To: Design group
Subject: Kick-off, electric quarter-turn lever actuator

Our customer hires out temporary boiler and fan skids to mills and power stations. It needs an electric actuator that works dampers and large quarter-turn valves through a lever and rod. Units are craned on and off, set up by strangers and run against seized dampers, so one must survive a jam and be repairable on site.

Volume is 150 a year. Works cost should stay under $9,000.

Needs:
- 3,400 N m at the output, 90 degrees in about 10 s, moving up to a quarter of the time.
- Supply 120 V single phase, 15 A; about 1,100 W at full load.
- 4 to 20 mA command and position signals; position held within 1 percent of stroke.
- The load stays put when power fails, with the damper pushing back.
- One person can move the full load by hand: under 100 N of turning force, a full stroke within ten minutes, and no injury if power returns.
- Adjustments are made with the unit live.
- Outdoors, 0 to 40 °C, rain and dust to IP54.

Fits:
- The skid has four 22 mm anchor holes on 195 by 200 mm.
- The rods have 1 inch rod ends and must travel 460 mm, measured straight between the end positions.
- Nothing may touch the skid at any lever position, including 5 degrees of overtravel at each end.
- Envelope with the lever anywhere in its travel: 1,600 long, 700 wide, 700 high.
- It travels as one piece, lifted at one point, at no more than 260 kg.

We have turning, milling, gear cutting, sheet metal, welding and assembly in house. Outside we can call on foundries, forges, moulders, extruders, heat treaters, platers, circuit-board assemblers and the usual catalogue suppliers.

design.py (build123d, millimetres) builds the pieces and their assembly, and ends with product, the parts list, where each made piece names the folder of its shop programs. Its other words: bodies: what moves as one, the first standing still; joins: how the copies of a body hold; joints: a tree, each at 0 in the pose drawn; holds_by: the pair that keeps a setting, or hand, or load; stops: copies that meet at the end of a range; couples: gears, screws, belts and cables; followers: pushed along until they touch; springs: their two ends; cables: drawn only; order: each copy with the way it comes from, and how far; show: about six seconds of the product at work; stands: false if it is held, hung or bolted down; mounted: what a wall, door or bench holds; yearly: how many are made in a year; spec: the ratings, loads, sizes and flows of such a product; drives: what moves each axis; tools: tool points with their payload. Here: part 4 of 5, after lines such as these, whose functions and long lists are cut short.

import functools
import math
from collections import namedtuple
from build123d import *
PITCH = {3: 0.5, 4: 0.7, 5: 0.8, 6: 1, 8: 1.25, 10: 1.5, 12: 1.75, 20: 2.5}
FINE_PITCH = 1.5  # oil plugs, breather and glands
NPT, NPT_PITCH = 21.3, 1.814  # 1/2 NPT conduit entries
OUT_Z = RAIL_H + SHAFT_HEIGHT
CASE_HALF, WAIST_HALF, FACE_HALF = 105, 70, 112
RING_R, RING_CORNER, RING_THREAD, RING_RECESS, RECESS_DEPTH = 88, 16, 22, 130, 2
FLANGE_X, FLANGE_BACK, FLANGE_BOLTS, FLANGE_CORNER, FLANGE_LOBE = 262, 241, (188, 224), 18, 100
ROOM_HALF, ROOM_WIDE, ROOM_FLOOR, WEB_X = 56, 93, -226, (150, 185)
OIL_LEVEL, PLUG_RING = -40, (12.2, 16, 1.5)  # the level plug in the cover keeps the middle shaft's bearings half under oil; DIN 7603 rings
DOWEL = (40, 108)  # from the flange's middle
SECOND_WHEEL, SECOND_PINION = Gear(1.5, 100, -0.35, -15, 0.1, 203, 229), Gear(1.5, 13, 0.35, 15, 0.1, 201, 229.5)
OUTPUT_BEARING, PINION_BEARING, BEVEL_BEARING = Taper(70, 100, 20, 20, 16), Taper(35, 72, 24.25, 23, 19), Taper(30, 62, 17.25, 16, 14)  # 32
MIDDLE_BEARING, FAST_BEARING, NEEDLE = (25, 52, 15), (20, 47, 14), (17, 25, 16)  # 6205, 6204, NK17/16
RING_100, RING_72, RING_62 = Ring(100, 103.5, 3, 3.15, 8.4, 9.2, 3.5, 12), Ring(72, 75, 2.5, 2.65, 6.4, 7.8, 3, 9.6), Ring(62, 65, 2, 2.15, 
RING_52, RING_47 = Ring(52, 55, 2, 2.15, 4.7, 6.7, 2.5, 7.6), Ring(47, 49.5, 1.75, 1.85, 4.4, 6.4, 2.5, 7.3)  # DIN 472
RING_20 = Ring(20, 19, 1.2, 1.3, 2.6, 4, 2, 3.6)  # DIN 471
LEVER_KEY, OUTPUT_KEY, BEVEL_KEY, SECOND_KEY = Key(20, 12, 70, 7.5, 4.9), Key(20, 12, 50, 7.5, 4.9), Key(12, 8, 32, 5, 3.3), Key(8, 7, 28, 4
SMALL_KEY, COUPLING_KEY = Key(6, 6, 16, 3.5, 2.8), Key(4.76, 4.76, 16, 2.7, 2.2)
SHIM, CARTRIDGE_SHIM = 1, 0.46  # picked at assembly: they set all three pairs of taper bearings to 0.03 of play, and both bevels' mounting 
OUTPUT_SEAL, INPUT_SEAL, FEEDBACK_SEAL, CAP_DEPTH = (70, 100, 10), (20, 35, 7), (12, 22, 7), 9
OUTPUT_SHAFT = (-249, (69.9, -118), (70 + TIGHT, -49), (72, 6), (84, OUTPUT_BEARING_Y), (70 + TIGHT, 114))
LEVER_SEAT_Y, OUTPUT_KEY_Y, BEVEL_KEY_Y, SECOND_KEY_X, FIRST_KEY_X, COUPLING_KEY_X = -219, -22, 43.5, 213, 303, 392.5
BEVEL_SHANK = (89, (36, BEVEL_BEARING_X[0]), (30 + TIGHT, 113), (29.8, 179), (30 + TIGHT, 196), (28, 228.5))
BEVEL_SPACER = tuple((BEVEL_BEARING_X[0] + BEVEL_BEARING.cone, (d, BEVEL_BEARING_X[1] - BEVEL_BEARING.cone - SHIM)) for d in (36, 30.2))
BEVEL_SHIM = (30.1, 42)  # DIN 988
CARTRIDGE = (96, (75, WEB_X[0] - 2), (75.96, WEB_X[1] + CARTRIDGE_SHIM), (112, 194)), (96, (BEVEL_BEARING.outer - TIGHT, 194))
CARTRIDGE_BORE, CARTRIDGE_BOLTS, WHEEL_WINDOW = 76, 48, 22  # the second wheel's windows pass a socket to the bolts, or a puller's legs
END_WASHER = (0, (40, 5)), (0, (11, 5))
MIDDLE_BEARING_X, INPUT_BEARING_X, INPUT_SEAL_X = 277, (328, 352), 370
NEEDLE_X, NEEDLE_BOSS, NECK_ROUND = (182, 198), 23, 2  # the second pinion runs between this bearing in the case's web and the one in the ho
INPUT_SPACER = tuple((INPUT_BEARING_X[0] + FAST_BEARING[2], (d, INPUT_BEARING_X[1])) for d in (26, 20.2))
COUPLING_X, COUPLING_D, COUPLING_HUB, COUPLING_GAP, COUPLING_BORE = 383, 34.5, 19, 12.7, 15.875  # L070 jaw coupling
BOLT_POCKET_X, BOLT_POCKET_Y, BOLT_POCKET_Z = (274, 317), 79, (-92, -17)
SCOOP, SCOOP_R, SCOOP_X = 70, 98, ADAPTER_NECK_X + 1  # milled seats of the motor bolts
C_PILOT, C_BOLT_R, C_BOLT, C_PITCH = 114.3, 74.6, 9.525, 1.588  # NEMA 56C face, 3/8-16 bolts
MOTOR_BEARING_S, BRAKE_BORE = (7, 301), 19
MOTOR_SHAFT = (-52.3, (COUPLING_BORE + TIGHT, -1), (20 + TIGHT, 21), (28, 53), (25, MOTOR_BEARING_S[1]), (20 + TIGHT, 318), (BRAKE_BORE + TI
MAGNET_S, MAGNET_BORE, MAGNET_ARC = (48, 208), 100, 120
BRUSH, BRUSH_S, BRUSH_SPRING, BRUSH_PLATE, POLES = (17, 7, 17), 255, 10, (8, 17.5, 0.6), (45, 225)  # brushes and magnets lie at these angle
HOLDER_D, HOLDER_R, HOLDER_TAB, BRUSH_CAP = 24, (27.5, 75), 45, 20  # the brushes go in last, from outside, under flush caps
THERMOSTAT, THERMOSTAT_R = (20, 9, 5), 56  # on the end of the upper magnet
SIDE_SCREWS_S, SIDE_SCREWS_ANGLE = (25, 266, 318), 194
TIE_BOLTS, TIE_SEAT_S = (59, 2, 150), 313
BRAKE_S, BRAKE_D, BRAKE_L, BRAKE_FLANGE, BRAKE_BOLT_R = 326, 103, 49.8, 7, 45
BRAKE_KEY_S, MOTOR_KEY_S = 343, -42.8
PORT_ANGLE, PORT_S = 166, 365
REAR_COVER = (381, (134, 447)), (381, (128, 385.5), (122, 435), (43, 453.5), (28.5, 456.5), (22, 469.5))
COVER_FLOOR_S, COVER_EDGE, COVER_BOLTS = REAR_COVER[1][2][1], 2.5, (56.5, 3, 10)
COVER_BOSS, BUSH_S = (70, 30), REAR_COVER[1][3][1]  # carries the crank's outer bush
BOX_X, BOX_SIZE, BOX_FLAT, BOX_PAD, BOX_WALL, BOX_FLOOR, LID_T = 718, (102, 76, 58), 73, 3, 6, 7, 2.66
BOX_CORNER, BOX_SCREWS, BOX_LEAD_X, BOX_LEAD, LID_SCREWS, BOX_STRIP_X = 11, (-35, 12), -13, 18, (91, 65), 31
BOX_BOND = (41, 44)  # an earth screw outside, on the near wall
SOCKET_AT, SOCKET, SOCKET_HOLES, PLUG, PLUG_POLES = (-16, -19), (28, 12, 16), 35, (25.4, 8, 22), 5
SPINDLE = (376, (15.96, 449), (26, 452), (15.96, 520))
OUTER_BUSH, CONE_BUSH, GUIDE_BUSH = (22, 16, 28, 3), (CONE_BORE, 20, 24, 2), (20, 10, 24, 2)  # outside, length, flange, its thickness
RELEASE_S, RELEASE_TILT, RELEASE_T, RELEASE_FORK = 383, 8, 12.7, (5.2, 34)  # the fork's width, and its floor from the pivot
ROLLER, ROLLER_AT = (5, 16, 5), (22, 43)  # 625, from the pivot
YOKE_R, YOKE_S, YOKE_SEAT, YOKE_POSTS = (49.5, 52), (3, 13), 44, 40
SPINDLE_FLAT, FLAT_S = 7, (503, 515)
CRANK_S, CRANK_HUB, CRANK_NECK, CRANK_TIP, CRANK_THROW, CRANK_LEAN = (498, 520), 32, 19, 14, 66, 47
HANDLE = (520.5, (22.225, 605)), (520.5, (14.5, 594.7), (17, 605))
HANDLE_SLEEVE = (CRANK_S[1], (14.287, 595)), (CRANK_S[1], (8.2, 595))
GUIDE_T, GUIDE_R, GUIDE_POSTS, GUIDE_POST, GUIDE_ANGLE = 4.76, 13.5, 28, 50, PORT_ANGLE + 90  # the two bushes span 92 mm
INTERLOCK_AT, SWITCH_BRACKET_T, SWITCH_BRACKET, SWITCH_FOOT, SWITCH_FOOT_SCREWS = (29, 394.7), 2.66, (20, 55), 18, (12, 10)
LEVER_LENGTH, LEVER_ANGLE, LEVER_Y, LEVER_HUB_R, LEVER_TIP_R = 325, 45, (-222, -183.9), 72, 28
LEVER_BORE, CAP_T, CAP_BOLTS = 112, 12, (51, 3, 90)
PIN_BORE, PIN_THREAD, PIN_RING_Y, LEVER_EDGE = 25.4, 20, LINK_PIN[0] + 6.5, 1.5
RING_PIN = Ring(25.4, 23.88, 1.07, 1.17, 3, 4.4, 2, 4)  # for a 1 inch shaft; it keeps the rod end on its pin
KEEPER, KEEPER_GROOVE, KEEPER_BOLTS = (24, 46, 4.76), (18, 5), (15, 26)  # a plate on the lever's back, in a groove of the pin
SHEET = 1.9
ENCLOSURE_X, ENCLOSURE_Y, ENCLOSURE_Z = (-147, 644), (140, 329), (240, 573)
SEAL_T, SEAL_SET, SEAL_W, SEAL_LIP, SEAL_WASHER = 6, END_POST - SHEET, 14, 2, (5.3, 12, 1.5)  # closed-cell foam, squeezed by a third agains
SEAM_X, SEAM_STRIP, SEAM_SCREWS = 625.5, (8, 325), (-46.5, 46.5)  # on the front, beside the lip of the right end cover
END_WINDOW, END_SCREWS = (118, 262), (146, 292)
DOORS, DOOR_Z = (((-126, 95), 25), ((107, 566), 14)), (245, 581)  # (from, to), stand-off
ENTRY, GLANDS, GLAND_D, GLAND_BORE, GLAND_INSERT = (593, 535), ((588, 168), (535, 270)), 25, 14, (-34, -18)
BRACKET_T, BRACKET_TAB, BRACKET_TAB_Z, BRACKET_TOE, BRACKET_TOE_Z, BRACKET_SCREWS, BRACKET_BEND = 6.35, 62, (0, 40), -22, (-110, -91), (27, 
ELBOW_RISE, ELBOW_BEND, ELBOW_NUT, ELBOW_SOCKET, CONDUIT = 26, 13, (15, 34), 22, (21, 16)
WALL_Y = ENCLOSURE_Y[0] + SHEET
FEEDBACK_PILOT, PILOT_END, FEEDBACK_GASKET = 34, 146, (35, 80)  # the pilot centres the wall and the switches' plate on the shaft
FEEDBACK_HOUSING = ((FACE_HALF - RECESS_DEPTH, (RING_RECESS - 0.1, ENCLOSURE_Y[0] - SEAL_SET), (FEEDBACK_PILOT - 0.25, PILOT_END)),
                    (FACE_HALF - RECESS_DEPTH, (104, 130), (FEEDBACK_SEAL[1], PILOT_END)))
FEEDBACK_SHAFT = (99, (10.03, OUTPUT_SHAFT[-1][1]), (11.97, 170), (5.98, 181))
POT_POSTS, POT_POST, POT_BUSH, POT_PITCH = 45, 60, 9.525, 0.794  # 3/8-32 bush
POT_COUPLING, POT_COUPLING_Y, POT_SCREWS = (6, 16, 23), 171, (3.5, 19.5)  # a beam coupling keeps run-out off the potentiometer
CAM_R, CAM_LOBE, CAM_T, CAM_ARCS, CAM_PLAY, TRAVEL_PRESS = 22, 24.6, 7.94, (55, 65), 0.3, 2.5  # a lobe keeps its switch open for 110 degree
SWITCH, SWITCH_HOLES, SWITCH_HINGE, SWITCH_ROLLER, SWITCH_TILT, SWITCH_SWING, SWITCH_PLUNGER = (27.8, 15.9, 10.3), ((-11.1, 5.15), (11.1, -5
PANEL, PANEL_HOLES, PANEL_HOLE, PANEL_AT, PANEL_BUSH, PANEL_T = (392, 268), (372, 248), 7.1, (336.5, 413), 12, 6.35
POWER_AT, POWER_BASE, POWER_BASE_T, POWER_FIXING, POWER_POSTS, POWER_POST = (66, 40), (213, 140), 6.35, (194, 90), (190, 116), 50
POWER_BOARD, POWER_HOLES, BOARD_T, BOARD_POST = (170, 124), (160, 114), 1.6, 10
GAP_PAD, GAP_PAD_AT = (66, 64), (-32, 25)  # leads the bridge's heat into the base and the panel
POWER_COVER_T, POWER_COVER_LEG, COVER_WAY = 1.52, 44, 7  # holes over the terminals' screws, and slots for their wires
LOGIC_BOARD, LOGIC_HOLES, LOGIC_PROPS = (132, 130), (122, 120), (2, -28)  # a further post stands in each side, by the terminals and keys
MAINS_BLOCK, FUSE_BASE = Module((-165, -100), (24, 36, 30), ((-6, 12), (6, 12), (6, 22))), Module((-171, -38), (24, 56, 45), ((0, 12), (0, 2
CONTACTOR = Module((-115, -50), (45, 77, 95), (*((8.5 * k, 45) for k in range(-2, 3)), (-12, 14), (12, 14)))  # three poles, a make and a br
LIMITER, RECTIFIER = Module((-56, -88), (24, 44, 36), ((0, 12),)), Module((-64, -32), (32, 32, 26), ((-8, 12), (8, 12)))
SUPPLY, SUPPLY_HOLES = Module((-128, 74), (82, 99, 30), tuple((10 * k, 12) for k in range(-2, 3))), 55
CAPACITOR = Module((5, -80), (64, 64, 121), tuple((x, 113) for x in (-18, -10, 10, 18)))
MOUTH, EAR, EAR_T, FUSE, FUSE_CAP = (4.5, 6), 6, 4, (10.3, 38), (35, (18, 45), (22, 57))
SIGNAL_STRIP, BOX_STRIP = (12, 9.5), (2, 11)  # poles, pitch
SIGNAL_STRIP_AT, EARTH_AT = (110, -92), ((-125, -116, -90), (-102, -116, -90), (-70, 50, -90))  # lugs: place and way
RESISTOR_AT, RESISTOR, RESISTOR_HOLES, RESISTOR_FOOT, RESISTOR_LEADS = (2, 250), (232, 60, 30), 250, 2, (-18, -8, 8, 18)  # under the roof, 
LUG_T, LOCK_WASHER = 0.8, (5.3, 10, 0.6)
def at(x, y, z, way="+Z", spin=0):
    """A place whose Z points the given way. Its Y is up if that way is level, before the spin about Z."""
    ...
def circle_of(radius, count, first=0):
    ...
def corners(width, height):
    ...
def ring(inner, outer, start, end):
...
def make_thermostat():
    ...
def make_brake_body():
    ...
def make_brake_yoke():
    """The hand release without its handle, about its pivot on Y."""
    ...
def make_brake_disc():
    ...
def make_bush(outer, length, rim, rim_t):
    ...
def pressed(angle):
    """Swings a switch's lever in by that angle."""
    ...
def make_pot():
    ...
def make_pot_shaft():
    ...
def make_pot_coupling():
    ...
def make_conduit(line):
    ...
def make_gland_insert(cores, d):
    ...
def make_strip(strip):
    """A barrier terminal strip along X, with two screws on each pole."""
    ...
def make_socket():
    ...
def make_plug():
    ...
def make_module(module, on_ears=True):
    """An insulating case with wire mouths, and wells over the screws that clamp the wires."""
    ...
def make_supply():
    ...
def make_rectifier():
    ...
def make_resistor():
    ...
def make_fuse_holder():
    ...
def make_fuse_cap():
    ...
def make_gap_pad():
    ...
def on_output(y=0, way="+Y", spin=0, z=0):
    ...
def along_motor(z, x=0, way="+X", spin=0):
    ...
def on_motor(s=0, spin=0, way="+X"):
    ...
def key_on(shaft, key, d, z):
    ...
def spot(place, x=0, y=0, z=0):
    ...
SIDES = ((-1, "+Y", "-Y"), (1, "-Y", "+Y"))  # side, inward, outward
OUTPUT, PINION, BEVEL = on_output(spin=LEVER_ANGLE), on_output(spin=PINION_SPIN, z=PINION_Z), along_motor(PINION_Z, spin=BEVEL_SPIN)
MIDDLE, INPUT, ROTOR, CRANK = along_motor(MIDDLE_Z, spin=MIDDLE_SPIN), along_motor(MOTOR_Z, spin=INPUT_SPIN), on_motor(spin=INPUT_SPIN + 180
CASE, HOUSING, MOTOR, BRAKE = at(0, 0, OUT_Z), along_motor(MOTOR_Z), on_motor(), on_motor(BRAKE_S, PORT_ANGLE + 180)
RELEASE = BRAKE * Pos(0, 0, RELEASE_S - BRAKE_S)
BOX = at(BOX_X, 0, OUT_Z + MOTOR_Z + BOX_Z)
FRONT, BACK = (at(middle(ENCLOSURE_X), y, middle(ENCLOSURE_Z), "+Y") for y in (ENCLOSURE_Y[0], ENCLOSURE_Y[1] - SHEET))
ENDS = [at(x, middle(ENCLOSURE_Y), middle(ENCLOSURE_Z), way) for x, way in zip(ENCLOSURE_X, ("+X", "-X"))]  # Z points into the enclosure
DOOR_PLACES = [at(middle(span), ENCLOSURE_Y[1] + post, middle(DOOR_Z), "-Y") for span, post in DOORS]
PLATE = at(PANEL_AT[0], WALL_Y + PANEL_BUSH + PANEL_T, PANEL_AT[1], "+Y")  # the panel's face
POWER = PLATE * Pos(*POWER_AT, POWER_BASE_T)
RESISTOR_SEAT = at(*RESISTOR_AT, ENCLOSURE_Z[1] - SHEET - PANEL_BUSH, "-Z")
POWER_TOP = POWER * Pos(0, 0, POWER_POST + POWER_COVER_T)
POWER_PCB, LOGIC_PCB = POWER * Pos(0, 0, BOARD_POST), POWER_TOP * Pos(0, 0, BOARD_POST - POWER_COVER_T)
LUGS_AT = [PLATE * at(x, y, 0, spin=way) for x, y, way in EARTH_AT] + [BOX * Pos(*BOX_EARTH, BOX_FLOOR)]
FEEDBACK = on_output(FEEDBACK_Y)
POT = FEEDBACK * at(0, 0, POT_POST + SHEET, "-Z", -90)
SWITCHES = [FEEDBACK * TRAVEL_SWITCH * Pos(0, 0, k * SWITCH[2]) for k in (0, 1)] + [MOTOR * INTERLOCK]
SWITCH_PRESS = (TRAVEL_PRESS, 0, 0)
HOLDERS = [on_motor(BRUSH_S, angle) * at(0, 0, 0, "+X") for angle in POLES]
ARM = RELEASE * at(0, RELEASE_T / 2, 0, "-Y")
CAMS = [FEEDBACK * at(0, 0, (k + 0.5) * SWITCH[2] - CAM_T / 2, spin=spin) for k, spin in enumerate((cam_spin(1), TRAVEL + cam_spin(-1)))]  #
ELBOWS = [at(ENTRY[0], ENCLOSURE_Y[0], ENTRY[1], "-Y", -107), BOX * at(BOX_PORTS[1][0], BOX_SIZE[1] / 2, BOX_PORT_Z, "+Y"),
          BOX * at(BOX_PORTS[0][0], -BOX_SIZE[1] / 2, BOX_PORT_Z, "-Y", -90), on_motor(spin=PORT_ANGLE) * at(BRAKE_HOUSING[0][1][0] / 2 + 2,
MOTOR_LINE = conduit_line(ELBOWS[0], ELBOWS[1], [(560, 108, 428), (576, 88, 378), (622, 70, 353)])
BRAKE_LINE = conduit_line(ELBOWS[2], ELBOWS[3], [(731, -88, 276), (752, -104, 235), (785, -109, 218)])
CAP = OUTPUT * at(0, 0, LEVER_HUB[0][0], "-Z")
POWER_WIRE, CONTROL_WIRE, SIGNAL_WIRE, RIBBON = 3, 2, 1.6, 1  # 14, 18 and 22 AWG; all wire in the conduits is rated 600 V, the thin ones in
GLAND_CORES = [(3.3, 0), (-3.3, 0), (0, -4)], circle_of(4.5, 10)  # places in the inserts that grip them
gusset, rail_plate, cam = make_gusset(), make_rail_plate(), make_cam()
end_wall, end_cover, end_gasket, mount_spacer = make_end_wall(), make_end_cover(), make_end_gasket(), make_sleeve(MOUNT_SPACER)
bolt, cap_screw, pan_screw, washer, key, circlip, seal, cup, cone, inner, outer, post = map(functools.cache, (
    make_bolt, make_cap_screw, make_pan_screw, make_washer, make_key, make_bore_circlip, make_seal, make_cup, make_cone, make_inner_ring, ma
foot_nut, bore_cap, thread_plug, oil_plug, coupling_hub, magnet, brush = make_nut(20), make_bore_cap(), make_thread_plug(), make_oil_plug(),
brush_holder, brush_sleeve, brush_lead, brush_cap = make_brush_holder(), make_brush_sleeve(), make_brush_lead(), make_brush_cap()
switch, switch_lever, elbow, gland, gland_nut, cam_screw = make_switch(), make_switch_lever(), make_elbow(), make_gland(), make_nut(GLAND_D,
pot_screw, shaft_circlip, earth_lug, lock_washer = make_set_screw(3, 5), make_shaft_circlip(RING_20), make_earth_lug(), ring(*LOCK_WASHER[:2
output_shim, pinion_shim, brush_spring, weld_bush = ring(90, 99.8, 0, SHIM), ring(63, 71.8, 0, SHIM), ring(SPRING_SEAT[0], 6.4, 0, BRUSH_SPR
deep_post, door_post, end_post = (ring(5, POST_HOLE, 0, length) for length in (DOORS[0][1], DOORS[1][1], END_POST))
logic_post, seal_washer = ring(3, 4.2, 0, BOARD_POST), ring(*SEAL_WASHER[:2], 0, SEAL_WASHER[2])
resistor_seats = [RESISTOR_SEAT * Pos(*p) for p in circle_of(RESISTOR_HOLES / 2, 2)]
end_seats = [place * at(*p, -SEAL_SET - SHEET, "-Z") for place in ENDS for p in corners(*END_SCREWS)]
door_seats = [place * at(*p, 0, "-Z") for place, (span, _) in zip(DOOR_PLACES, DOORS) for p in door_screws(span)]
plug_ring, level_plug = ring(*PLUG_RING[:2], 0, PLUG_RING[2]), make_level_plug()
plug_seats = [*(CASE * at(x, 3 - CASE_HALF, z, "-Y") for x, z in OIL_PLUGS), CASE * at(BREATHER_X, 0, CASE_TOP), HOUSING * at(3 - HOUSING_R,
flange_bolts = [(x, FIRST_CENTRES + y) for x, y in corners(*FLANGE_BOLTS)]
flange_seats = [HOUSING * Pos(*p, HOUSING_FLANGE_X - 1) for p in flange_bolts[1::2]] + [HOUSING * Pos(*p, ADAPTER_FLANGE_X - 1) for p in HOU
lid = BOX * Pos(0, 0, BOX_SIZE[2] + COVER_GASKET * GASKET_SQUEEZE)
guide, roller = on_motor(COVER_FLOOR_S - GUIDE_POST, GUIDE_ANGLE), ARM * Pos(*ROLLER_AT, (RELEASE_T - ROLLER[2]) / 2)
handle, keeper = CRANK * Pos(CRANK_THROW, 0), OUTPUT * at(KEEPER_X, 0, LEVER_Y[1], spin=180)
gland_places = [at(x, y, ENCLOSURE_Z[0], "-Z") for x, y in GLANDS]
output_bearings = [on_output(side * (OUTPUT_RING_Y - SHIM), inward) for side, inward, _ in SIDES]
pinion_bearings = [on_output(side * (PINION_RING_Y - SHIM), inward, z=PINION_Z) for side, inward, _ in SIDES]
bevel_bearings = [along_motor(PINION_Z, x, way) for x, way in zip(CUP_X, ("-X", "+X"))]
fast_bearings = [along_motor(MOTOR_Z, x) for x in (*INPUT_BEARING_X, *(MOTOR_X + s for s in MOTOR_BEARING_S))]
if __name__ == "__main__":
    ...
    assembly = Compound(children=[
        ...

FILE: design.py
        *[place * cup(OUTPUT_BEARING) for place in output_bearings],  # Output cup
        *[place * cone(OUTPUT_BEARING) for place in output_bearings],  # Output cone
        *[place * Pos(0, 0, -SHIM) * output_shim for place in output_bearings],  # Output shim
        *[on_output(side * OUTPUT_RING_Y, outward) * circlip(RING_100) for side, _, outward in SIDES],  # Output circlip
        *[on_output(side * (FACE_HALF - RECESS_DEPTH), inward) * seal(OUTPUT_SEAL) for side, inward, _ in SIDES],  # Output seal
        PINION * make_pinion_shaft(),  # Pinion shaft-1
        PINION * make_bevel_wheel(),  # Bevel wheel-1
        key_on(PINION, BEVEL_KEY, PINION_SHAFT[4][0], BEVEL_KEY_Y) * key(BEVEL_KEY),  # Bevel key-1
        *[place * cup(PINION_BEARING) for place in pinion_bearings],  # Pinion cup
        *[place * cone(PINION_BEARING) for place in pinion_bearings],  # Pinion cone
        *[place * Pos(0, 0, -SHIM) * pinion_shim for place in pinion_bearings],  # Pinion shim
        *[on_output(side * PINION_RING_Y, outward, z=PINION_Z) * circlip(RING_72) for side, _, outward in SIDES],  # Pinion circlip
        *[on_output(side * FACE_HALF, inward, z=PINION_Z) * bore_cap for side, inward, _ in SIDES],  # Bore cap
        BEVEL * make_bevel_pinion(),  # Bevel pinion-1
        along_motor(PINION_Z) * make_cartridge(),  # Cartridge-1
        along_motor(PINION_Z, WEB_X[1]) * make_cartridge_shim(),  # Cartridge shim-1
        *[place * cup(BEVEL_BEARING) for place in bevel_bearings],  # Bevel cup
        *[place * cone(BEVEL_BEARING) for place in bevel_bearings],  # Bevel cone
        *[place * Pos(0, 0, -RING_62.thick) * circlip(RING_62) for place in bevel_bearings],  # Bevel circlip
        BEVEL * make_sleeve(BEVEL_SPACER),  # Bevel spacer-1
        BEVEL * Pos(0, 0, BEVEL_SPACER[0][1][1]) * ring(*BEVEL_SHIM, 0, SHIM),  # Bevel shim-1
        *[along_motor(PINION_Z, CARTRIDGE[0][-1][1]) * Pos(*p) * bolt(8, 25) for p in circle_of(CARTRIDGE_BOLTS, 4, 45)],  # Cartridge bolt
        key_on(BEVEL, SECOND_KEY, BEVEL_SHANK[-1][0], SECOND_KEY_X) * key(SECOND_KEY),  # Second key-1
        BEVEL * make_second_wheel(),  # Second wheel-1
        BEVEL * Pos(0, 0, SECOND_WHEEL.end) * make_sleeve(END_WASHER),  # End washer-1
        BEVEL * Pos(0, 0, SECOND_WHEEL.end + END_WASHER[0][1][1]) * bolt(10, 20),  # End bolt-1
        HOUSING * make_housing(),  # Gear housing-1
        *[place * washer(12) for place in flange_seats],  # Flange washer
        *[place * Pos(0, 0, WASHERS[12][2]) * bolt(12, 40) for place in flange_seats[:2]],  # Upper flange bolt
        *[HOUSING * Pos(*p, BOLT_POCKET_X[0]) * bolt(12, 30) for p in flange_bolts[::2]],  # Lower flange bolt
        HOUSING * Pos(DOWEL[0], FIRST_CENTRES + DOWEL[1], FLANGE_X - 12) * make_pin(8, 30),  # Dowel-1
        *[place * Pos(0, 0, PLUG_RING[2]) * level_plug for place in plug_seats[3:]],  # Level plug
        MIDDLE * make_middle_shaft(),  # Middle shaft-1
        MIDDLE * make_first_wheel(),  # First wheel-1
        *[place * key(SMALL_KEY) for place in (key_on(MIDDLE, SMALL_KEY, MIDDLE_SHAFT[-1][0], FIRST_KEY_X), key_on(ROTOR, SMALL_KEY, MOTOR_SHAFT[-1][0], BRAKE_KEY_S))],  # Small key
        along_motor(MIDDLE_Z, NEEDLE_X[0]) * make_needle_bearing(),  # Needle bearing-1
        along_motor(MIDDLE_Z, MIDDLE_BEARING_X) * outer(MIDDLE_BEARING),  # Middle outer ring-1
        along_motor(MIDDLE_Z, MIDDLE_BEARING_X) * inner(MIDDLE_BEARING),  # Middle inner ring-1
        along_motor(MIDDLE_Z, MIDDLE_BEARING_X, "-X") * circlip(RING_52),  # Middle circlip-1
        *[place * shaft_circlip for place in (MIDDLE * Pos(0, 0, MIDDLE_RING_X), INPUT * Pos(0, 0, INPUT_RING_X))],  # Shaft circlip
        HOUSING * make_adapter(),  # Adapter-1
        *[place * Pos(0, 0, WASHERS[12][2]) * bolt(12, 35) for place in flange_seats[2:]],  # Adapter bolt
        INPUT * make_input_shaft(),  # Input shaft-1
        INPUT * make_sleeve(INPUT_SPACER),  # Input spacer-1
        *[place * outer(FAST_BEARING) for place in fast_bearings],  # Fast outer ring
        *[place * inner(FAST_BEARING) for place in fast_bearings],  # Fast inner ring
        along_motor(MOTOR_Z, INPUT_BEARING_X[0], "-X") * circlip(RING_47),  # Input circlip-1
        along_motor(MOTOR_Z, INPUT_SEAL_X + INPUT_SEAL[2], "-X") * seal(INPUT_SEAL),  # Input seal-1
        *[place * key(COUPLING_KEY) for place in (key_on(INPUT, COUPLING_KEY, COUPLING_BORE, COUPLING_KEY_X), key_on(ROTOR, COUPLING_KEY, COUPLING_BORE, MOTOR_KEY_S))],  # Coupling key
        *[place * coupling_hub for place in (INPUT * Pos(0, 0, COUPLING_X), INPUT * at(0, 0, COUPLING_X + 2 * COUPLING_HUB + COUPLING_GAP, "-Z", 180))],  # Coupling hub
        INPUT * Pos(0, 0, COUPLING_X + COUPLING_HUB) * make_spider(),  # Coupling spider-1
        MOTOR * make_front_shield(),  # Front shield-1
        *[HOUSING * at(*p, SCOOP_X, "-Z") * bolt(C_BOLT, 31.75) for p in MOTOR_BOLTS if p[0] < 0],  # Motor bolt
        *[HOUSING * at(*p, BRACKET_X, "-Z") * bolt(C_BOLT, 38.1) for p in MOTOR_BOLTS if p[0] > 0],  # Long motor bolt
        MOTOR * make_motor_tube(),  # Motor tube-1
        *[on_motor(spin=spin) * magnet for spin in POLES],  # Magnet
        MOTOR * Pos(0, THERMOSTAT_R, MAGNET_S[1]) * make_thermostat(),  # Motor thermostat-1
        ROTOR * make_motor_shaft(),  # Motor shaft-1
        ROTOR * make_core(),  # Armature core-1
        ROTOR * make_winding(),  # Armature winding-1
        ROTOR * make_commutator(),  # Commutator-1
        MOTOR * make_rear_shield(),  # Rear shield-1
        on_motor(MOTOR_BEARING_S[1] + FAST_BEARING[2] - 0.3) * make_wave_washer(),  # Wave washer-1
        *[place * brush_holder for place in HOLDERS],  # Brush holder
        *[place * brush_sleeve for place in HOLDERS],  # Brush sleeve
        *[place * brush for place in HOLDERS],  # Brush
        *[place * Pos(0, 0, BRUSH_BACK) * brush_spring for place in HOLDERS],  # Brush spring
        *[place * brush_lead for place in HOLDERS],  # Brush lead
        *[place * brush_cap for place in HOLDERS],  # Brush cap
        *[MOTOR * on_tube(s, SIDE_SCREWS_ANGLE) * pan_screw(3, 6) for s in SIDE_SCREWS_S],  # Side screw
        *[MOTOR * Pos(*p, TIE_SEAT_S) * cap_screw(6, 300) for p in circle_of(*TIE_BOLTS)],  # Tie bolt
        BRAKE * make_brake_body(),  # Brake body-1
        ROTOR * Pos(0, 0, BRAKE_S) * make_brake_disc(),  # Brake disc-1
        *[BRAKE * Pos(*p, BRAKE_L) * cap_screw(5, 60) for p in circle_of(BRAKE_BOLT_R, 3, 60)],  # Brake screw
        RELEASE * make_brake_yoke(),  # Brake yoke-1
        ARM * make_release_arm(),  # Release arm-1
        ARM * Pos(*ROLLER_AT, (RELEASE_T - 12) / 2) * make_pin(ROLLER[0], 12),  # Roller pin-1
        roller * outer(ROLLER),  # Roller outer ring-1
        roller * inner(ROLLER),  # Roller inner ring-1
        RELEASE * at(YOKE_R[1], 0, middle(YOKE_S), "+X") * pan_screw(4, 16),  # Release screw-1
        on_motor(spin=PORT_ANGLE) * make_brake_housing(),  # Brake housing-1
        MOTOR * make_rear_cover(),  # Rear cover-1
        *[MOTOR * Pos(*p, REAR_COVER[0][1][1]) * cap_screw(5, 130) for p in circle_of(*COVER_BOLTS)],  # Rear cover screw
        on_motor(BUSH_S) * make_bush(*OUTER_BUSH),  # Spindle bush-1
        CRANK * make_spindle(),  # Crank spindle-1
        CRANK * ring(SPINDLE[1][0], *SPINDLE[2], BUSH_S),  # Crank washer-1
        MOTOR * make_release_cone(),  # Release cone-1
        on_motor(SPINDLE[1][1], way="-X") * make_bush(*CONE_BUSH),  # Cone bush-1
        guide * Pos(0, 0, GUIDE_BUSH[3]) * make_crank_spring(),  # Crank spring-1
        guide * Pos(0, 0, -GUIDE_T) * make_spindle_guide(),  # Spindle guide-1
        guide * at(0, 0, GUIDE_BUSH[3], "-Z") * make_bush(*GUIDE_BUSH),  # Guide bush-1
        *[guide * at(x, 0, GUIDE_POST, "-Z") * post(5, 8, GUIDE_POST, 8) for x in (-GUIDE_POSTS, GUIDE_POSTS)],  # Guide post
        *[guide * at(x, 0, -GUIDE_T, "-Z") * pan_screw(5, 12) for x in (-GUIDE_POSTS, GUIDE_POSTS)],  # Guide screw
        SWITCHES[2] * Pos(0, 0, SWITCH[2]) * make_switch_bracket(),  # Switch bracket-1
        *[MOTOR * place * Pos(0, 0, SWITCH_BRACKET_T) * pan_screw(4, 8) for place in FOOT_THREADS],  # Switch bracket screw
        *[SWITCHES[2] * at(*p, 0, "-Z") * pan_screw(3, 16) for p in SWITCH_HOLES],  # Interlock screw
        CRANK * Pos(0, 0, CRANK_S[0]) * make_crank_arm(),  # Crank arm-1
        CRANK * at(-SPINDLE_FLAT - 25, 0, middle(CRANK_S), "-X") * make_set_screw(8, 25),  # Crank set screw-1
        handle * make_sleeve(HANDLE_SLEEVE),  # Handle sleeve-1
        handle * make_sleeve(HANDLE),  # Handle-1
        handle * Pos(0, 0, HANDLE_SLEEVE[0][1][1]) * washer(8),  # Handle washer-1
        handle * Pos(0, 0, HANDLE_SLEEVE[0][1][1] + WASHERS[8][2]) * cap_screw(8, 110),  # Handle screw-1
        handle * at(0, 0, CRANK_S[0], "-Z") * make_lock_nut(),  # Handle nut-1
        BOX * Pos(0, 0, BOX_FLAT - BOX_Z) * make_box_pad(),  # Box pad-1
        BOX * make_terminal_box(),  # Terminal box-1
        *[BOX * Pos(x, 0, BOX_FLOOR + LOCK_WASHER[2]) * pan_screw(5, 16) for x in BOX_SCREWS],  # Box screw
        BOX * at(BOX_STRIP_X, 0, BOX_FLOOR, spin=90) * make_strip(BOX_STRIP),  # Motor strip-1
        *[BOX * Pos(BOX_STRIP_X, y, BOX_FLOOR + 6) * pan_screw(3, 10) for y in strip_holes(BOX_STRIP)],  # Motor strip screw
        BOX * Pos(*SOCKET_AT, BOX_FLOOR) * make_socket(),  # Motor socket-1
        *[BOX * Pos(*p, BOX_FLOOR + 4) * pan_screw(3, 10) for p in SOCKET_SCREWS],  # Socket screw
        BOX * Pos(*SOCKET_AT, BOX_FLOOR) * make_plug(),  # Motor plug-1
        BOX * at(BOX_BOND[0], -BOX_SIZE[1] / 2, BOX_BOND[1], "-Y") * pan_screw(4, 8),  # Bonding screw-1
        BOX * Pos(0, 0, BOX_SIZE[2]) * make_lid_gasket(),  # Lid gasket-1
        lid * make_box_lid(),  # Box lid-1
        *[lid * Pos(*p, LID_T) * pan_screw(4, 12) for p in corners(*LID_SCREWS)],  # Lid screw
        *[place * elbow for place in ELBOWS],  # Elbow
        ELBOWS[0] * at(0, 0, -SHEET, "-Z") * make_nut(NPT, 27, 4),  # Elbow nut-1
        Location() * make_conduit(MOTOR_LINE),  # Motor conduit-1
        Location() * make_conduit(BRAKE_LINE),  # Brake conduit-1
        OUTPUT * Pos(0, 0, LEVER_Y[0]) * make_lever(),  # Lever-1
        OUTPUT * make_lever_hub(),  # Lever hub-1
        *[key_on(OUTPUT * Rot(0, 0, turn), LEVER_KEY, OUTPUT_SHAFT[1][0], OUTPUT_SHAFT[0] + LEVER_KEY.length / 2) * key(LEVER_KEY, True) for turn in (0, 180)],  # Lever key
        OUTPUT * Pos(LEVER_LENGTH, 0) * make_link_pin(),  # Link pin-1
        OUTPUT * Pos(LEVER_LENGTH, 0, PIN_RING_Y) * make_shaft_circlip(RING_PIN),  # Pin clip-1
        keeper * make_keeper(),  # Pin keeper-1
        *[keeper * Pos(*p, KEEPER[2]) * bolt(6, 16) for p in KEEPER_HOLES],  # Keeper bolt
        CAP * Rot(0, 0, 180) * make_hub_cap(),  # Hub cap-1
        *[CAP * Pos(x, -y, CAP_T) * washer(8) for x, y in circle_of(*CAP_BOLTS)],  # Cap washer
        *[CAP * Pos(x, -y, CAP_T + WASHERS[8][2]) * bolt(8, 25) for x, y in circle_of(*CAP_BOLTS)],  # Cap bolt
        CAP * Pos(0, 0, CAP_T) * washer(12),  # Centre washer-1
        CAP * Pos(0, 0, CAP_T + WASHERS[12][2]) * bolt(12, 35),  # Centre bolt-1
        HOUSING * Pos(0, 0, BRACKET_X) * make_bracket(),  # Bracket-1
        *[at(BRACKET_X + x, WALL_Y, OUT_Z + MOTOR_Z + middle(BRACKET_TAB_Z), "+Y") * bolt(6, 8) for x in BRACKET_SCREWS],  # Bracket bolt
        FRONT * make_enclosure(),  # Enclosure-1
        BACK * make_back_wall(),  # Back wall-1
        at(SEAM_X, ENCLOSURE_Y[0], middle(ENCLOSURE_Z), "-Y") * make_seam_strip(),  # Seam strip-1
        *[FRONT * at(*p, -SHEET, "-Z") * pan_screw(3, 6) for p in SEAM_HOLES],  # Seam screw
        *[place * end_wall for place in ENDS],  # End wall
        *[place * at(*p, SHEET, "-Z") * end_post for place in ENDS for p in corners(*END_SCREWS)],  # End post
        *[place * Pos(0, 0, -SEAL_T) * end_gasket for place in ENDS],  # End gasket
        *[place * Pos(0, 0, -SEAL_SET - SHEET) * end_cover for place in ENDS],  # End cover
        *[place * seal_washer for place in end_seats + door_seats],  # Sealing washer
        *[place * Pos(0, 0, SEAL_WASHER[2]) * pan_screw(5, 10) for place in end_seats],  # End screw
        *[DOOR_PLACES[0] * Pos(*p, SHEET) * deep_post for p in door_screws(DOORS[0][0])],  # Deep door post
        *[DOOR_PLACES[1] * Pos(*p, SHEET) * door_post for p in door_screws(DOORS[1][0])],  # Door post
        DOOR_PLACES[0] * Pos(0, 0, DOORS[0][1] - SEAL_T) * make_door_gasket(DOORS[0][0]),  # Feedback door gasket-1
        DOOR_PLACES[1] * Pos(0, 0, DOORS[1][1] - SEAL_T) * make_door_gasket(DOORS[1][0]),  # Amplifier door gasket-1
        DOOR_PLACES[0] * make_door(*DOORS[0]),  # Feedback door-1
        DOOR_PLACES[1] * make_door(*DOORS[1]),  # Amplifier door-1
        *[place * Pos(0, 0, SEAL_WASHER[2]) * pan_screw(5, 10) for place in door_seats],  # Door screw
        *[place * gland for place in gland_places],  # Gland
        *[place * at(0, 0, -SHEET, "-Z") * gland_nut for place in gland_places],  # Gland nut
        Pos(*GLANDS[0], ENCLOSURE_Z[0]) * make_gland_insert(GLAND_CORES[0], POWER_WIRE),  # Supply insert-1
        Pos(*GLANDS[1], ENCLOSURE_Z[0]) * make_gland_insert(GLAND_CORES[1], SIGNAL_WIRE),  # Signal insert-1

        *[on_output() * Pos(*p) * mount_spacer for p in MOUNT_HOLES],  # Mount spacer
        *[FEEDBACK * Pos(*p) * washer(12) for p in MOUNT_HOLES],  # Mount washer
        *[FEEDBACK * Pos(*p, WASHERS[12][2]) * bolt(12, 55) for p in MOUNT_HOLES],  # Mount bolt
        on_output() * make_sleeve(FEEDBACK_HOUSING),  # Feedback housing-1
        on_output(ENCLOSURE_Y[0] - SEAL_T) * make_flat_ring(*FEEDBACK_GASKET, SEAL_T),  # Feedback gasket-1
        on_output(PILOT_END, "-Y") * seal(FEEDBACK_SEAL),  # Feedback seal-1
        OUTPUT * make_feedback_shaft(),  # Feedback shaft-1
        on_output(WALL_Y) * make_feedback_plate(),  # Feedback plate-1
        *[place * cam for place in CAMS],  # Cam
        *[place * at(-FEEDBACK_SHAFT[2][0] / 2 - 16, 0, CAM_T / 2, "-X") * cam_screw for place in CAMS],  # Cam screw
        *[place * switch for place in SWITCHES],  # Switch
        *[place * pressed(press) * switch_lever for place, press in zip(SWITCHES, SWITCH_PRESS)],  # Switch lever
        *[SWITCHES[1] * Pos(*p, SWITCH[2]) * pan_screw(3, 25) for p in SWITCH_HOLES],  # Switch screw
        *[FEEDBACK * Pos(*p) * post(4, 7, POT_POST, 4.5) for p in circle_of(POT_POSTS, 2, 90)],  # Pot post
        FEEDBACK * Pos(0, 0, POT_POST) * make_pot_bridge(),  # Pot bridge-1
        *[FEEDBACK * Pos(*p, POT_POST + SHEET) * pan_screw(4, 10) for p in circle_of(POT_POSTS, 2, 90)],  # Bridge screw
        POT * make_pot(),  # Potentiometer-1
        POT * make_pot_shaft(),  # Potentiometer shaft-1
        POT * Pos(0, 0, SHEET) * make_nut(POT_BUSH, 12.7, 2.4),  # Potentiometer nut-1
        OUTPUT * Pos(0, 0, POT_COUPLING_Y) * make_pot_coupling(),  # Pot coupling-1
        *[OUTPUT * at(POT_COUPLING[0] / 2 + 5, 0, POT_COUPLING_Y + z, "+X") * pot_screw for z in POT_SCREWS],  # Pot set screw
        *[place * Pos(0, 0, -PANEL_BUSH) * weld_bush for place in [PLATE * Pos(*p, -PANEL_T) for p in PANEL_FIXING] + resistor_seats],  # Weld bush
        PLATE * Pos(0, 0, -PANEL_T) * make_panel(),  # Panel-1
        *[PLATE * Pos(*p) * pan_screw(6, 16) for p in PANEL_FIXING],  # Panel screw
        PLATE * Pos(*POWER_AT) * make_power_base(),  # Power base-1
        *[POWER * Pos(*p) * pan_screw(4, 12) for p in corners(*POWER_FIXING)],  # Power base screw
        *[POWER * Pos(*p) * post(3, 5.5, BOARD_POST, 6) for p in BOARD_POSTS],  # Board post
        POWER * Pos(*GAP_PAD_AT) * make_gap_pad(),  # Gap pad-1
        POWER_PCB * make_board(POWER_BOARD, BOARD_POSTS),  # Power board-1
        *[POWER * Pos(*p) * post(4, 7, POWER_POST, 6) for p in corners(*POWER_POSTS)],  # Cover post
        POWER_TOP * at(0, 0, 0, "-Z") * make_power_cover(),  # Power cover-1
        *[POWER_TOP * Pos(*p) * pan_screw(4, 10) for p in corners(*POWER_POSTS)],  # Power cover screw
        *[POWER_TOP * Pos(*p, -POWER_COVER_T) * logic_post for p in LOGIC_POSTS],  # Logic post
        LOGIC_PCB * make_board(LOGIC_BOARD, LOGIC_POSTS),  # Interface board-1
        *[place * Pos(*p, BOARD_T) * pan_screw(3, 8) for place, holes in ((POWER_PCB, BOARD_POSTS), (LOGIC_PCB, LOGIC_POSTS)) for p in holes],  # Board screw
        PLATE * Pos(*SUPPLY.place) * make_supply(),  # Control supply-1
        *[PLATE * at(*p, -PANEL_T, "-Z") * pan_screw(3, 10) for p in SUPPLY_SCREWS],  # Supply screw
        PLATE * Pos(*RECTIFIER.place) * make_rectifier(),  # Rectifier-1
        PLATE * Pos(*RECTIFIER.place, 8) * pan_screw(5, 16),  # Rectifier screw-1
        PLATE * Pos(*FUSE_BASE.place) * make_fuse_holder(),  # Fuse holder-1
        PLATE * Pos(*FUSE_BASE.place, EAR_T) * make_pin(*FUSE),  # Fuse-1
        PLATE * Pos(*FUSE_BASE.place) * make_fuse_cap(),  # Fuse cap-1
        PLATE * Pos(*MAINS_BLOCK.place) * make_module(MAINS_BLOCK),  # Mains strip-1
        PLATE * Pos(*CONTACTOR.place) * make_module(CONTACTOR),  # Contactor-1
        PLATE * Pos(*LIMITER.place) * make_module(LIMITER),  # Inrush limiter-1
        PLATE * Pos(*CAPACITOR.place) * make_module(CAPACITOR),  # Bus capacitor-1
        *[PLATE * Pos(*p, EAR_T) * pan_screw(4, 10) for p in EAR_SCREWS],  # Module screw
        PLATE * Pos(*SIGNAL_STRIP_AT) * make_strip(SIGNAL_STRIP),  # Signal strip-1
        *[PLATE * Pos(*p, 6) * pan_screw(3, 10) for p in STRIP_SCREWS],  # Strip screw
        RESISTOR_SEAT * make_resistor(),  # Braking resistor-1
        *[place * Pos(0, 0, RESISTOR_FOOT) * pan_screw(6, 12) for place in resistor_seats],  # Resistor screw
        *[place * earth_lug for place in LUGS_AT],  # Earth lug
        *[place * lock_washer for place in [BOX * Pos(x, 0, BOX_FLOOR) for x in BOX_SCREWS] + [lug * Pos(0, 0, LUG_T) for lug in LUGS_AT]],  # Lock washer
        *[place * Pos(0, 0, LUG_T + LOCK_WASHER[2]) * pan_screw(5, 8) for place in LUGS_AT],  # Earth screw
    ])


# ---------------------------------------------------------------- The product
BLUE, GREY = "#2b8fd8 paint", "#bdbab4 paint"
IRON, MILD, GEAR_STEEL, SHAFT_STEEL, BAR_STEEL, ALUMINIUM = "cast iron", "mild steel S235", "case-hardening steel 16MnCr5", "alloy steel 42CrMo4", "free-cutting steel 11SMnPb30", "aluminium 6061-T6"
HUB_STEEL, FOAM = "structural steel S355", "foam"  # closed-cell EPDM
MADE = {
    (IRON, BLUE): ("Case", "Gear housing", "Adapter"),
    (MILD, GREY): ("Rail", "Far rail", "Gusset", "Rail plate"),
    (MILD, BLUE): ("Case cover", "Motor tube", "Box lid", "Hub cap", "Bracket", "Enclosure", "Seam strip", "Back wall", "End wall", "End cover", "Feedback door", "Amplifier door"),
    (HUB_STEEL, BLUE): ("Lever", "Lever hub"),
    (MILD, "zinc steel"): ("Spindle guide", "Release arm", "Feedback plate", "Pot bridge", "Pin keeper", "Switch bracket"),
    (MILD, "steel"): ("Cartridge shim",),
    (GEAR_STEEL, "steel"): ("Output wheel", "Pinion shaft", "Bevel wheel", "Bevel pinion", "Second wheel", "Middle shaft", "First wheel", "Input shaft", "Release cone"),
    (SHAFT_STEEL, "steel"): ("Output shaft", "Motor shaft"),
    (SHAFT_STEEL, "zinc steel"): ("Link pin",),
    ("steel C45", "steel"): ("Cartridge",),
    (BAR_STEEL, "steel"): ("Output spacer", "Bevel spacer", "Input spacer", "End washer"),
    (BAR_STEEL, "zinc steel"): ("Mount spacer", "Handle sleeve"),
    ("stainless steel 303", "stainless steel"): ("Feedback shaft",),
    ("stainless steel 420", "stainless steel"): ("Crank spindle",),
    (ALUMINIUM, BLUE): ("Front shield", "Rear shield", "Brake housing", "Rear cover", "Crank arm", "Terminal box", "Feedback housing"),
    (ALUMINIUM, "aluminium"): ("Cam", "Panel", "Power base"),
    ("aluminium 5052-H32", "aluminium"): ("Power cover",),
    ("acetal (POM)", "black plastic"): ("Handle",),
    ("rubber NBR", "black rubber"): ("Cover gasket", "Box pad", "Lid gasket"),
    (FOAM, "black rubber"): ("End gasket", "Feedback gasket", "Feedback door gasket", "Amplifier door gasket"),
    ("spring steel", "steel"): ("Crank spring",),
    ("FR4", "green"): ("Power board", "Interface board"),
}
STANDARD = {
    "ISO4017 M20x80": ("Foot bolt",), "ISO7089 M20": ("Foot washer",), "ISO4032 M20": ("Foot nut",), "ISO4017 M6x16": ("Cover bolt", "Keeper bolt"), "ISO4017 M6x8": ("Bracket bolt",),
    "ISO4017 M8x25": ("Cartridge bolt", "Cap bolt"), "ISO4017 M10x20": ("End bolt",), "ISO4017 M12x30": ("Lower flange bolt",), "ISO4017 M12x55": ("Mount bolt",),
    "ISO4017 M12x40": ("Upper flange bolt",), "ISO4017 M12x35": ("Adapter bolt", "Centre bolt"), "ISO7089 M8": ("Cap washer", "Handle washer"), "ISO7089 M12": ("Centre washer", "Flange washer", "Mount washer"), "ISO7040 M8": ("Handle nut",),
    "ISO4762 M5x60": ("Brake screw",), "ISO4762 M8x110": ("Handle screw",),
    "ISO4026 M8x25": ("Crank set screw",), "ISO4026 M4x16": ("Cam screw",), "ISO4026 M3x5": ("Pot set screw",), "ISO2338 8x30": ("Dowel",), "ISO2338 5x12": ("Roller pin",),
    "ISO7045 M3x6": ("Side screw", "Seam screw"), "ISO7045 M4x8": ("Switch bracket screw", "Bonding screw"), "ISO7045 M5x12": ("Guide screw",),
    "ISO7045 M3x8": ("Board screw",), "ISO7045 M3x10": ("Motor strip screw", "Socket screw", "Strip screw", "Supply screw"), "ISO7045 M3x16": ("Interlock screw",),
    "ISO7045 M3x25": ("Switch screw",), "ISO7045 M4x10": ("Bridge screw", "Power cover screw", "Module screw"), "ISO7045 M4x12": ("Lid screw", "Power base screw"), "ISO7045 M4x16": ("Release screw",),
    "ISO7045 M5x8": ("Earth screw",), "ISO7045 M5x10": ("Door screw", "End screw"), "ISO7045 M5x16": ("Box screw", "Rectifier screw"), "ISO7045 M6x16": ("Panel screw",), "ISO7045 M6x12": ("Resistor screw",),
    "STANDOFF M5x6": ("End post",), "STANDOFF M5x25": ("Deep door post",), "STANDOFF M5x14": ("Door post",), "STANDOFF M3x10": ("Logic post",),
    "BEARING 6205": ("Middle outer ring", "Middle inner ring"), "BEARING 6204": ("Fast outer ring", "Fast inner ring"), "BEARING 625": ("Roller outer ring", "Roller inner ring"),
}
PAINTED = ("Cover bolt", "Upper flange bolt", "Lower flange bolt", "Adapter bolt", "Flange washer", "Handle nut", "Side screw", "Seam screw", "Bonding screw")  # with the castings


def unit(name, material, finish, grams, *threads, **more):
    """A bought part; each thread is (male, diameter, pitch, from, to), along Z unless it gives places."""
    place = lambda p: list(p) if isinstance(p, tuple) else [0, 0, p]
    listed = [{"male": male, "d": d, "pitch": pitch, "from": place(a), "to": place(b)} for male, d, pitch, a, b in threads]
    return {"bought": name, "material": material, "finish": finish, "grams": grams, **({"threads": listed} if listed else {}), **more}


def post_unit(d, length, stud, grams):
    return unit(f"hexagon standoff M{d} x {length}, male-female, steel", "steel", "zinc steel", grams, (True, d, PITCH[d], -stud, 0), (False, d, PITCH[d], length, length - min(length - 2, 10)))


def clip_unit(clip, grams):
    kind = "shaft circlip DIN 471" if clip.groove < clip.seat else "bore circlip DIN 472"
    return unit(f"{kind} {clip.seat} x {clip.thick}, groove {clip.groove} x {clip.slot}", "spring steel", "blackened spring steel", grams, flexible=True)


def key_unit(key, grams, form="A"):
    return unit(f"parallel key DIN6885 {form} {key.width} x {key.height} x {key.length}, steel C45", "steel C45", "bright steel", grams)


def seal_unit(seal, grams, finish="black rubber"):
    return unit("rotary shaft seal {} x {} x {}, type A, nbr".format(*seal), "rubber", finish, grams)


def bush_unit(bush, grams):
    return unit("sintered bronze flanged bush 16 x {} x {}, flange {} x {}, oil-filled".format(*bush), "sintered bronze", "bronze", grams)


def taper_units(name, number, bearing, grams):
    bought = f"taper roller bearing {number}, {bearing.bore} x {bearing.outer} x {bearing.width}"
    return {f"{name} {part}": unit(bought, "bearing steel 100Cr6", "ground steel", round(share * grams)) for part, share in (("cup", 0.34), ("cone", 0.66))}


ARMATURE = "wound DC motor armature with commutator, 90 V 10 A 750 W 1750 rpm, 98.5 x 150"
BRAKE_UNIT = "spring-applied brake 8 N m, 24 V, bore 19, 103 x 49.8, flange, hand release"
SWITCH_UNIT = "lever microswitch V3, roller lever 25 mm, gold-plated positive-opening contact, 1 mA to 3 A"
BRUSH_UNIT = "motor carbon brush 7 x 17 x 17, 14 A, with spring of free length 28, lead and contact plate"
HOLDER_UNIT = "cartridge brush holder 24 x 47.5 for 7 x 17 brushes, 15 A"
POT_UNIT = "precision conductive-plastic potentiometer 22 mm, 1k, 120 degree track, 50 million cycles, shaft 6 x 25, bush 3/8-32"  # 770 counts a stroke
COUPLING_UNIT = "jaw coupling L070, bores 5/8 inch"
CONDUIT_UNIT = "liquid-tight flexible conduit hose 1/2 inch, thermoplastic rubber jacket, {} long"
UNITS = {
    "Lifting eye": unit("eye bolt DIN580 M12, 340 kg, steel C15E", "forged steel C15E", BLUE, 163, (True, 12, PITCH[12], -20.5, 0)),
    "Breather": unit("gearbox breather M12x1.5", "brass", "nickel", 25, (True, 12, FINE_PITCH, -9, 0)),
    "Oil plug": unit("screw plug DIN908 M12x1.5, steel, hexagon socket 6", "steel", BLUE, 13, (True, 12, FINE_PITCH, -12, 0)),
    "Level plug": unit("screw plug DIN910 M12x1.5, steel, hexagon head", "steel", BLUE, 22, (True, 12, FINE_PITCH, -12, 0)),
    "Plug ring": unit("sealing ring DIN7603 A 12 x 16 x 1.5, copper", "copper", "copper", 1.1),
    "Thread plug": unit("push-in protective plug for M12 holes", "LDPE", "#e8dcc0 plastic", 1),
    "Bore cap": unit("rubber-covered sealing cap 72 x 9, nbr", "rubber", BLUE, 40),
    "Output shim": unit("shim ring DIN988 90 x 100 x 1", "steel", "steel", 11), "Pinion shim": unit("shim ring DIN988 63 x 72 x 1", "steel", "steel", 7),
    "Bevel shim": unit("shim ring DIN988 30 x 42 x 1", "steel", "steel", 5),
    **taper_units("Output", 32914, OUTPUT_BEARING, 490), **taper_units("Pinion", 32207, PINION_BEARING, 430), **taper_units("Bevel", 30206, BEVEL_BEARING, 230),
    "Needle bearing": unit("needle roller bearing NK17/16, 17 x 25 x 16, without inner ring", "bearing steel 100Cr6", "ground steel", 24),
    "Output circlip": clip_unit(RING_100, 43), "Pinion circlip": clip_unit(RING_72, 20), "Bevel circlip": clip_unit(RING_62, 12), "Middle circlip": clip_unit(RING_52, 8),
    "Input circlip": clip_unit(RING_47, 6), "Shaft circlip": clip_unit(RING_20, 1.3),
    "Pin clip": unit("external retaining ring for a 1 inch shaft, 1.07 thick, groove 23.88 x 1.17", "spring steel", "zinc steel", 1.8, flexible=True),
    "Lever key": key_unit(LEVER_KEY, 132, "B"), "Output key": key_unit(OUTPUT_KEY, 86), "Bevel key": key_unit(BEVEL_KEY, 22), "Second key": key_unit(SECOND_KEY, 11),
    "Small key": key_unit(SMALL_KEY, 4), "Coupling key": unit("parallel key 3/16 x 3/16 x 5/8 inch, round ends", "steel C45", "bright steel", 3),
    "Output seal": seal_unit(OUTPUT_SEAL, 75, BLUE), "Input seal": seal_unit(INPUT_SEAL, 8), "Feedback seal": seal_unit(FEEDBACK_SEAL, 4),
    "Coupling hub": unit(COUPLING_UNIT + ", hub", "sintered steel", "blackened steel", 120), "Coupling spider": unit(COUPLING_UNIT + ", Hytrel spider, 12.9 N m", "TPE", "#d8c8a0 plastic", 9),
    "Motor bolt": unit("hexagon bolt 3/8-16 x 1 1/4", "steel", BLUE, 25, (True, C_BOLT, C_PITCH, 0, -31.75)),
    "Long motor bolt": unit("hexagon bolt 3/8-16 x 1 1/2", "steel", BLUE, 28, (True, C_BOLT, C_PITCH, 0, -38.1)),
    "Tie bolt": unit("motor through-bolt M6 x 300, socket head", "steel", "zinc steel", 68, (True, 6, PITCH[6], -270, -300)),
    "Rear cover screw": unit("motor through-bolt M5 x 130, socket head", "steel", BLUE, 21, (True, 5, PITCH[5], -105, -130)),
    "Magnet": unit("ferrite arc magnet 133.3 x 100 x 160, 120 degrees", "ferrite", "dark grey", 1590),
    "Armature core": unit(ARMATURE, "electrical steel M400-50A", "steel", 6400), "Armature winding": unit(ARMATURE, "copper", "copper", 2500), "Commutator": unit(ARMATURE, "copper", "copper", 330),
    "Brush holder": unit(HOLDER_UNIT, "bakelite", BLUE, 9, (False, BRUSH_CAP, 1, HOLDER_R[1], BRUSH_BACK + BRUSH_SPRING)), "Brush sleeve": unit(HOLDER_UNIT, "brass", "brass", 40),
    "Brush cap": unit("insulated brush cap M20x1, slotted", "bakelite", BLUE, 9, (True, BRUSH_CAP, 1, BRUSH_BACK + BRUSH_SPRING + BRUSH_PLATE[2], HOLDER_R[1] - 0.4)),
    "Brush": unit(BRUSH_UNIT, "carbon graphite", "black", 3.5), "Brush spring": unit(BRUSH_UNIT, "spring steel", "steel", 0.4, flexible=True), "Brush lead": unit(BRUSH_UNIT, "copper", "copper", 0.9),
    "Wave washer": unit("bearing preload wave washer 39 x 46.5 x 0.5, free height 4, 150 N", "spring steel", "blackened spring steel", 2, flexible=True),
    "Motor thermostat": unit("sleeved bimetal thermostat 110 C, opens when hot, 250 V 2.5 A", "pbt", "white", 2),
    "Motor socket": unit("keyed feed-through socket, 5 poles, 5.08 mm, 320 V 12 A, with flanges", "PA6", "green plastic", 9), "Motor plug": unit("keyed screw-terminal plug, 5 poles, 5.08 mm, 320 V 12 A", "PA6", "green plastic", 8),
    "Brake body": unit(BRAKE_UNIT, "mild steel S235", "zinc steel", 1750), "Brake disc": unit(BRAKE_UNIT, "steel hub, aluminium disc with linings", "black linings", 140),
    "Brake yoke": unit(BRAKE_UNIT, "mild steel S235", "zinc steel", 45), "Crank washer": unit("rubber washer 16 x 26 x 1.5, nbr", "rubber NBR", "black rubber", 1),
    "Sealing washer": unit("sealing washer M5 x 12, stainless steel faced with EPDM", "stainless steel 304", "stainless steel", 0.8),
    "Braking resistor": unit("aluminium-housed braking resistor 47 ohm 400 W, IP54, with leads and a thermostat that opens at 180 C", "aluminium", "aluminium", 800),
    "Spindle bush": bush_unit(OUTER_BUSH, 23), "Cone bush": bush_unit(CONE_BUSH, 17), "Guide bush": bush_unit(GUIDE_BUSH, 9),
    "Guide post": post_unit(5, GUIDE_POST, 8, 21), "Pot post": post_unit(4, POT_POST, 4.5, 19), "Cover post": post_unit(4, POWER_POST, 6, 17), "Board post": post_unit(3, BOARD_POST, 6, 2),
    "Switch": unit(SWITCH_UNIT, "pbt", "black plastic", 6.1), "Switch lever": unit(SWITCH_UNIT, "stainless steel 304", "stainless steel", 0.84),
    "Potentiometer": unit(POT_UNIT, "aluminium", "aluminium", 16, (True, POT_BUSH, POT_PITCH, 1, 8)), "Potentiometer shaft": unit(POT_UNIT, "stainless steel 303", "stainless steel", 7),
    "Pot coupling": unit("flexible beam coupling 16 x 23, bores 6, for set screws", "aluminium", "aluminium", 9, *[(False, 3, PITCH[3], (POT_COUPLING[1] / 2, 0, z), (POT_COUPLING[0] / 2, 0, z)) for z in POT_SCREWS]),
    "Potentiometer nut": unit("panel nut 3/8-32", "brass", "nickel", 1.5, (False, POT_BUSH, POT_PITCH, 0, 2.4)),
    "Elbow": unit("liquid-tight conduit connector 1/2 NPT, 90 degrees", "zinc", "zinc steel", 110, (True, NPT, NPT_PITCH, -10, 0)),
    "Elbow nut": unit("conduit lock nut 1/2 NPT", "steel", "zinc steel", 8, (False, NPT, NPT_PITCH, 0, 4)),
    "Motor conduit": unit(CONDUIT_UNIT.format(round(MOTOR_LINE.length, -1)), "TPE", "#85837f plastic", 130, flexible=True, tube=CONDUIT[0]),
    "Brake conduit": unit(CONDUIT_UNIT.format(round(BRAKE_LINE.length, -1)), "TPE", "#85837f plastic", 110, flexible=True, tube=CONDUIT[0]),
    "Gland": unit("brass cable gland M25x1.5, cable 9 to 16", "brass", "nickel", 70, (True, GLAND_D, FINE_PITCH, -8, 0)),
    "Gland nut": unit("hex lock nut M25x1.5, 30 across flats, 3.5 high", "brass", "nickel", 9, (False, GLAND_D, FINE_PITCH, 0, 3.5)),
    "Supply insert": unit("multi-hole gland seal insert M25, 3 holes of 3 mm", "rubber NBR", "black rubber", 2.5), "Signal insert": unit("multi-hole gland seal insert M25, 10 holes of 1.6 mm", "rubber NBR", "black rubber", 2.7),
    "Weld bush": unit("tapped weld bush M6 x 12", "mild steel S235", BLUE, 8, (False, 6, PITCH[6], PANEL_BUSH, 0)),
    "Motor strip": unit("barrier terminal strip, 2 poles, 11 mm, 300 V 30 A", "bakelite", "black plastic", 22),
    "Mains strip": unit("finger-safe terminal block, 2 poles, 600 V 35 A", "PA6", "grey plastic", 36),
    "Contactor": unit("finger-safe contactor, 3 poles 32 A, one make and one mirror break contact, coil 24 V DC 5.4 W", "PA6", "dark grey plastic", 490),
    "Inrush limiter": unit("inrush current limiter 2.5 ohm 20 A 300 J, in a vented finger-safe case", "pbt", "grey plastic", 45),
    "Bus capacitor": unit("screw-terminal electrolytic capacitor 4700 uF 250 V, 15 A ripple, 64 x 105, with clamp and finger-safe cover", "aluminium", "black plastic", 480),
    "Gap pad": unit("self-adhesive thermal gap pad 66 x 64 x 10, 3 W/mK, 5 kV", "silicone", "grey", 110),
    "Signal strip": unit("barrier terminal strip, 12 poles, 9.5 mm, 300 V 15 A", "bakelite", "black plastic", 80),
    "Control supply": unit("enclosed power supply 120 V AC to 24 V 50 W, 99 x 82 x 30, with terminal cover", "aluminium", "aluminium", 230, *[(False, 3, PITCH[3], (0, y, 0), (0, y, 5)) for y in (-SUPPLY_HOLES / 2, SUPPLY_HOLES / 2)]),
    "Rectifier": unit("bridge rectifier 400 V 35 A, with finger-safe terminals", "epoxy", "black plastic", 45),
    "Fuse holder": unit("finger-safe fuse base 10 x 38, 600 V 30 A", "bakelite", "black plastic", 70, (False, FUSE_CAP[1][0], FINE_PITCH, FUSE_BASE.size[2], FUSE_CAP[0] - 2)),
    "Fuse cap": unit("screw cap for a fuse base 10 x 38", "bakelite", "black plastic", 10, (True, FUSE_CAP[1][0], FINE_PITCH, FUSE_CAP[0], FUSE_CAP[1][1])), "Fuse": unit("slow-blow fuse 10 x 38, 250 V 20 A", "ceramic", "white", 8),
    "Earth lug": unit("ring terminal M5, 2.5 mm2, protective earth", "copper", "tin", 0.8), "Lock washer": unit("toothed lock washer DIN6797 A 5.3", "spring steel", "zinc steel", 0.3),
}
PIECES = {name: {"folder": name.lower().replace(" ", "_"), "material": material, "finish": finish} for (material, finish), names in MADE.items() for name in names}
PIECES |= {name: {"bought": bought, **({"finish": BLUE} if name in PAINTED else {})} for bought, names in STANDARD.items() for name in names} | UNITS


def copies(name, *numbers):
    """Copies of a piece: the first so many, or those numbered."""
    return [f"{name}-{k}" for k in (numbers if len(numbers) > 1 else range(1, numbers[0] + 1))]


def one(*names):
    return [name if name[-1].isdigit() or name[0] == "@" else f"{name}-1" for name in names]


def joined(how, names, to):
    return [[name, *one(to), how] for name in names]


def put(names, way=None, travel=None, **more):
    return {"put": one(*names) if isinstance(names, list) else one(names), **({"from": list(way), "travel": travel} if way else {}), **more}


def group(name, *steps):
    return {"group": name, "steps": list(steps)}


def way_of(place, x=0, y=0, z=0):
    return [round(v, 5) for v in (place * Pos(x, y, z)).position - place.position]


def hinge(name, place, axis, on="frame", **more):
    return {"name": name, "type": "hinge", "on": on, "moves": name, "at": spot(place), "axis": list(axis), **more}


def lead(gear):
    return round(360 / twist(gear), 3)


RIGHT, LEFT, AWAY, NEAR, UP, DOWN = (1, 0, 0), (-1, 0, 0), (0, 1, 0), (0, -1, 0), (0, 0, 1), (0, 0, -1)
OUTWARD = ((1, NEAR), (2, AWAY))
RAIL_NAMES = ("Rail", "Far rail")
SWITCH_NAMES = ("closed switch", "open switch", "interlock switch")
BODIES = {
    "frame": [],
    "output": one("Output shaft", "Output wheel", "Output key", "Output spacer", "Lever", "Lever hub", "Link pin", "Pin clip", "Pin keeper", "Hub cap", "Centre washer", "Centre bolt", "Feedback shaft", "Potentiometer shaft", "Pot coupling")
    + copies("Output cone", 2) + copies("Lever key", 2) + copies("Keeper bolt", 2) + copies("Cap washer", 3) + copies("Cap bolt", 3) + copies("Cam", 2) + copies("Cam screw", 2) + copies("Pot set screw", 2),
    "final pinion": one("Pinion shaft", "Bevel wheel", "Bevel key") + copies("Pinion cone", 2),
    "bevel shaft": one("Bevel pinion", "Bevel spacer", "Bevel shim", "Second key", "Second wheel", "End washer", "End bolt") + copies("Bevel cone", 2),
    "middle shaft": one("Middle shaft", "First wheel", "Small key", "Shaft circlip", "Middle inner ring"),
    "rotor": one("Input shaft", "Input spacer", "Shaft circlip-2", "Coupling spider", "Motor shaft", "Armature core", "Armature winding", "Commutator", "Small key-2", "Brake disc")
    + copies("Fast inner ring", 4) + copies("Coupling key", 2) + copies("Coupling hub", 2),
    "brake release": one("Brake yoke", "Release arm", "Release screw", "Roller pin", "Roller inner ring"),
    "release roller": one("Roller outer ring"),
    "crank": one("Crank spindle", "Crank washer", "Crank arm", "Crank set screw", "Handle sleeve", "Handle washer", "Handle screw", "Handle nut"),
    "release cone": one("Release cone", "Cone bush"),
    "handle": one("Handle"),
    **{name: [f"Switch lever-{k}"] for k, name in enumerate(SWITCH_NAMES, 1)},
}
# Welds are MIG fillets on the base and the lever, and TIG seams on the enclosure. The case and the first stage hold ISO VG 220 oil to the plug in the cover, which wets every bearing and mesh.
# Liquid sealant lies in the flanges of housing and adapter, the motor's spigots, and under the mount spacers, the seam strip and the bracket's tab; it isn't listed as a join
JOINS = [
    *joined("weld", copies("Gusset", 4) + ["Rail plate-1"], "Rail-1"), *joined("weld", copies("Gusset", 5, 6, 7, 8) + ["Rail plate-2"], "Far rail"), ["Lever hub-1", "Lever-1", "weld"],
    *joined("weld", one("Back wall") + copies("End wall", 2) + copies("Weld bush", 8), "Enclosure"), *joined("weld", copies("End wall", 2), "Back wall"),
    *joined("press", copies("Output cup", 2) + copies("Pinion cup", 2) + copies("Output seal", 2) + copies("Bore cap", 2) + copies("Thread plug", 12) + one("Dowel", "Needle bearing"), "Case"),
    *joined("press", copies("Output cone", 2) + one("Output wheel", "Feedback shaft", "Lever hub"), "Output shaft"), ["Link pin-1", "Lever-1", "press"],
    *joined("press", copies("Pinion cone", 2) + one("Bevel wheel"), "Pinion shaft"), *joined("press", copies("Bevel cone", 2) + one("Second wheel"), "Bevel pinion"),
    *joined("press", copies("Bevel cup", 2), "Cartridge"), ["Middle outer ring-1", "Gear housing-1", "press"],
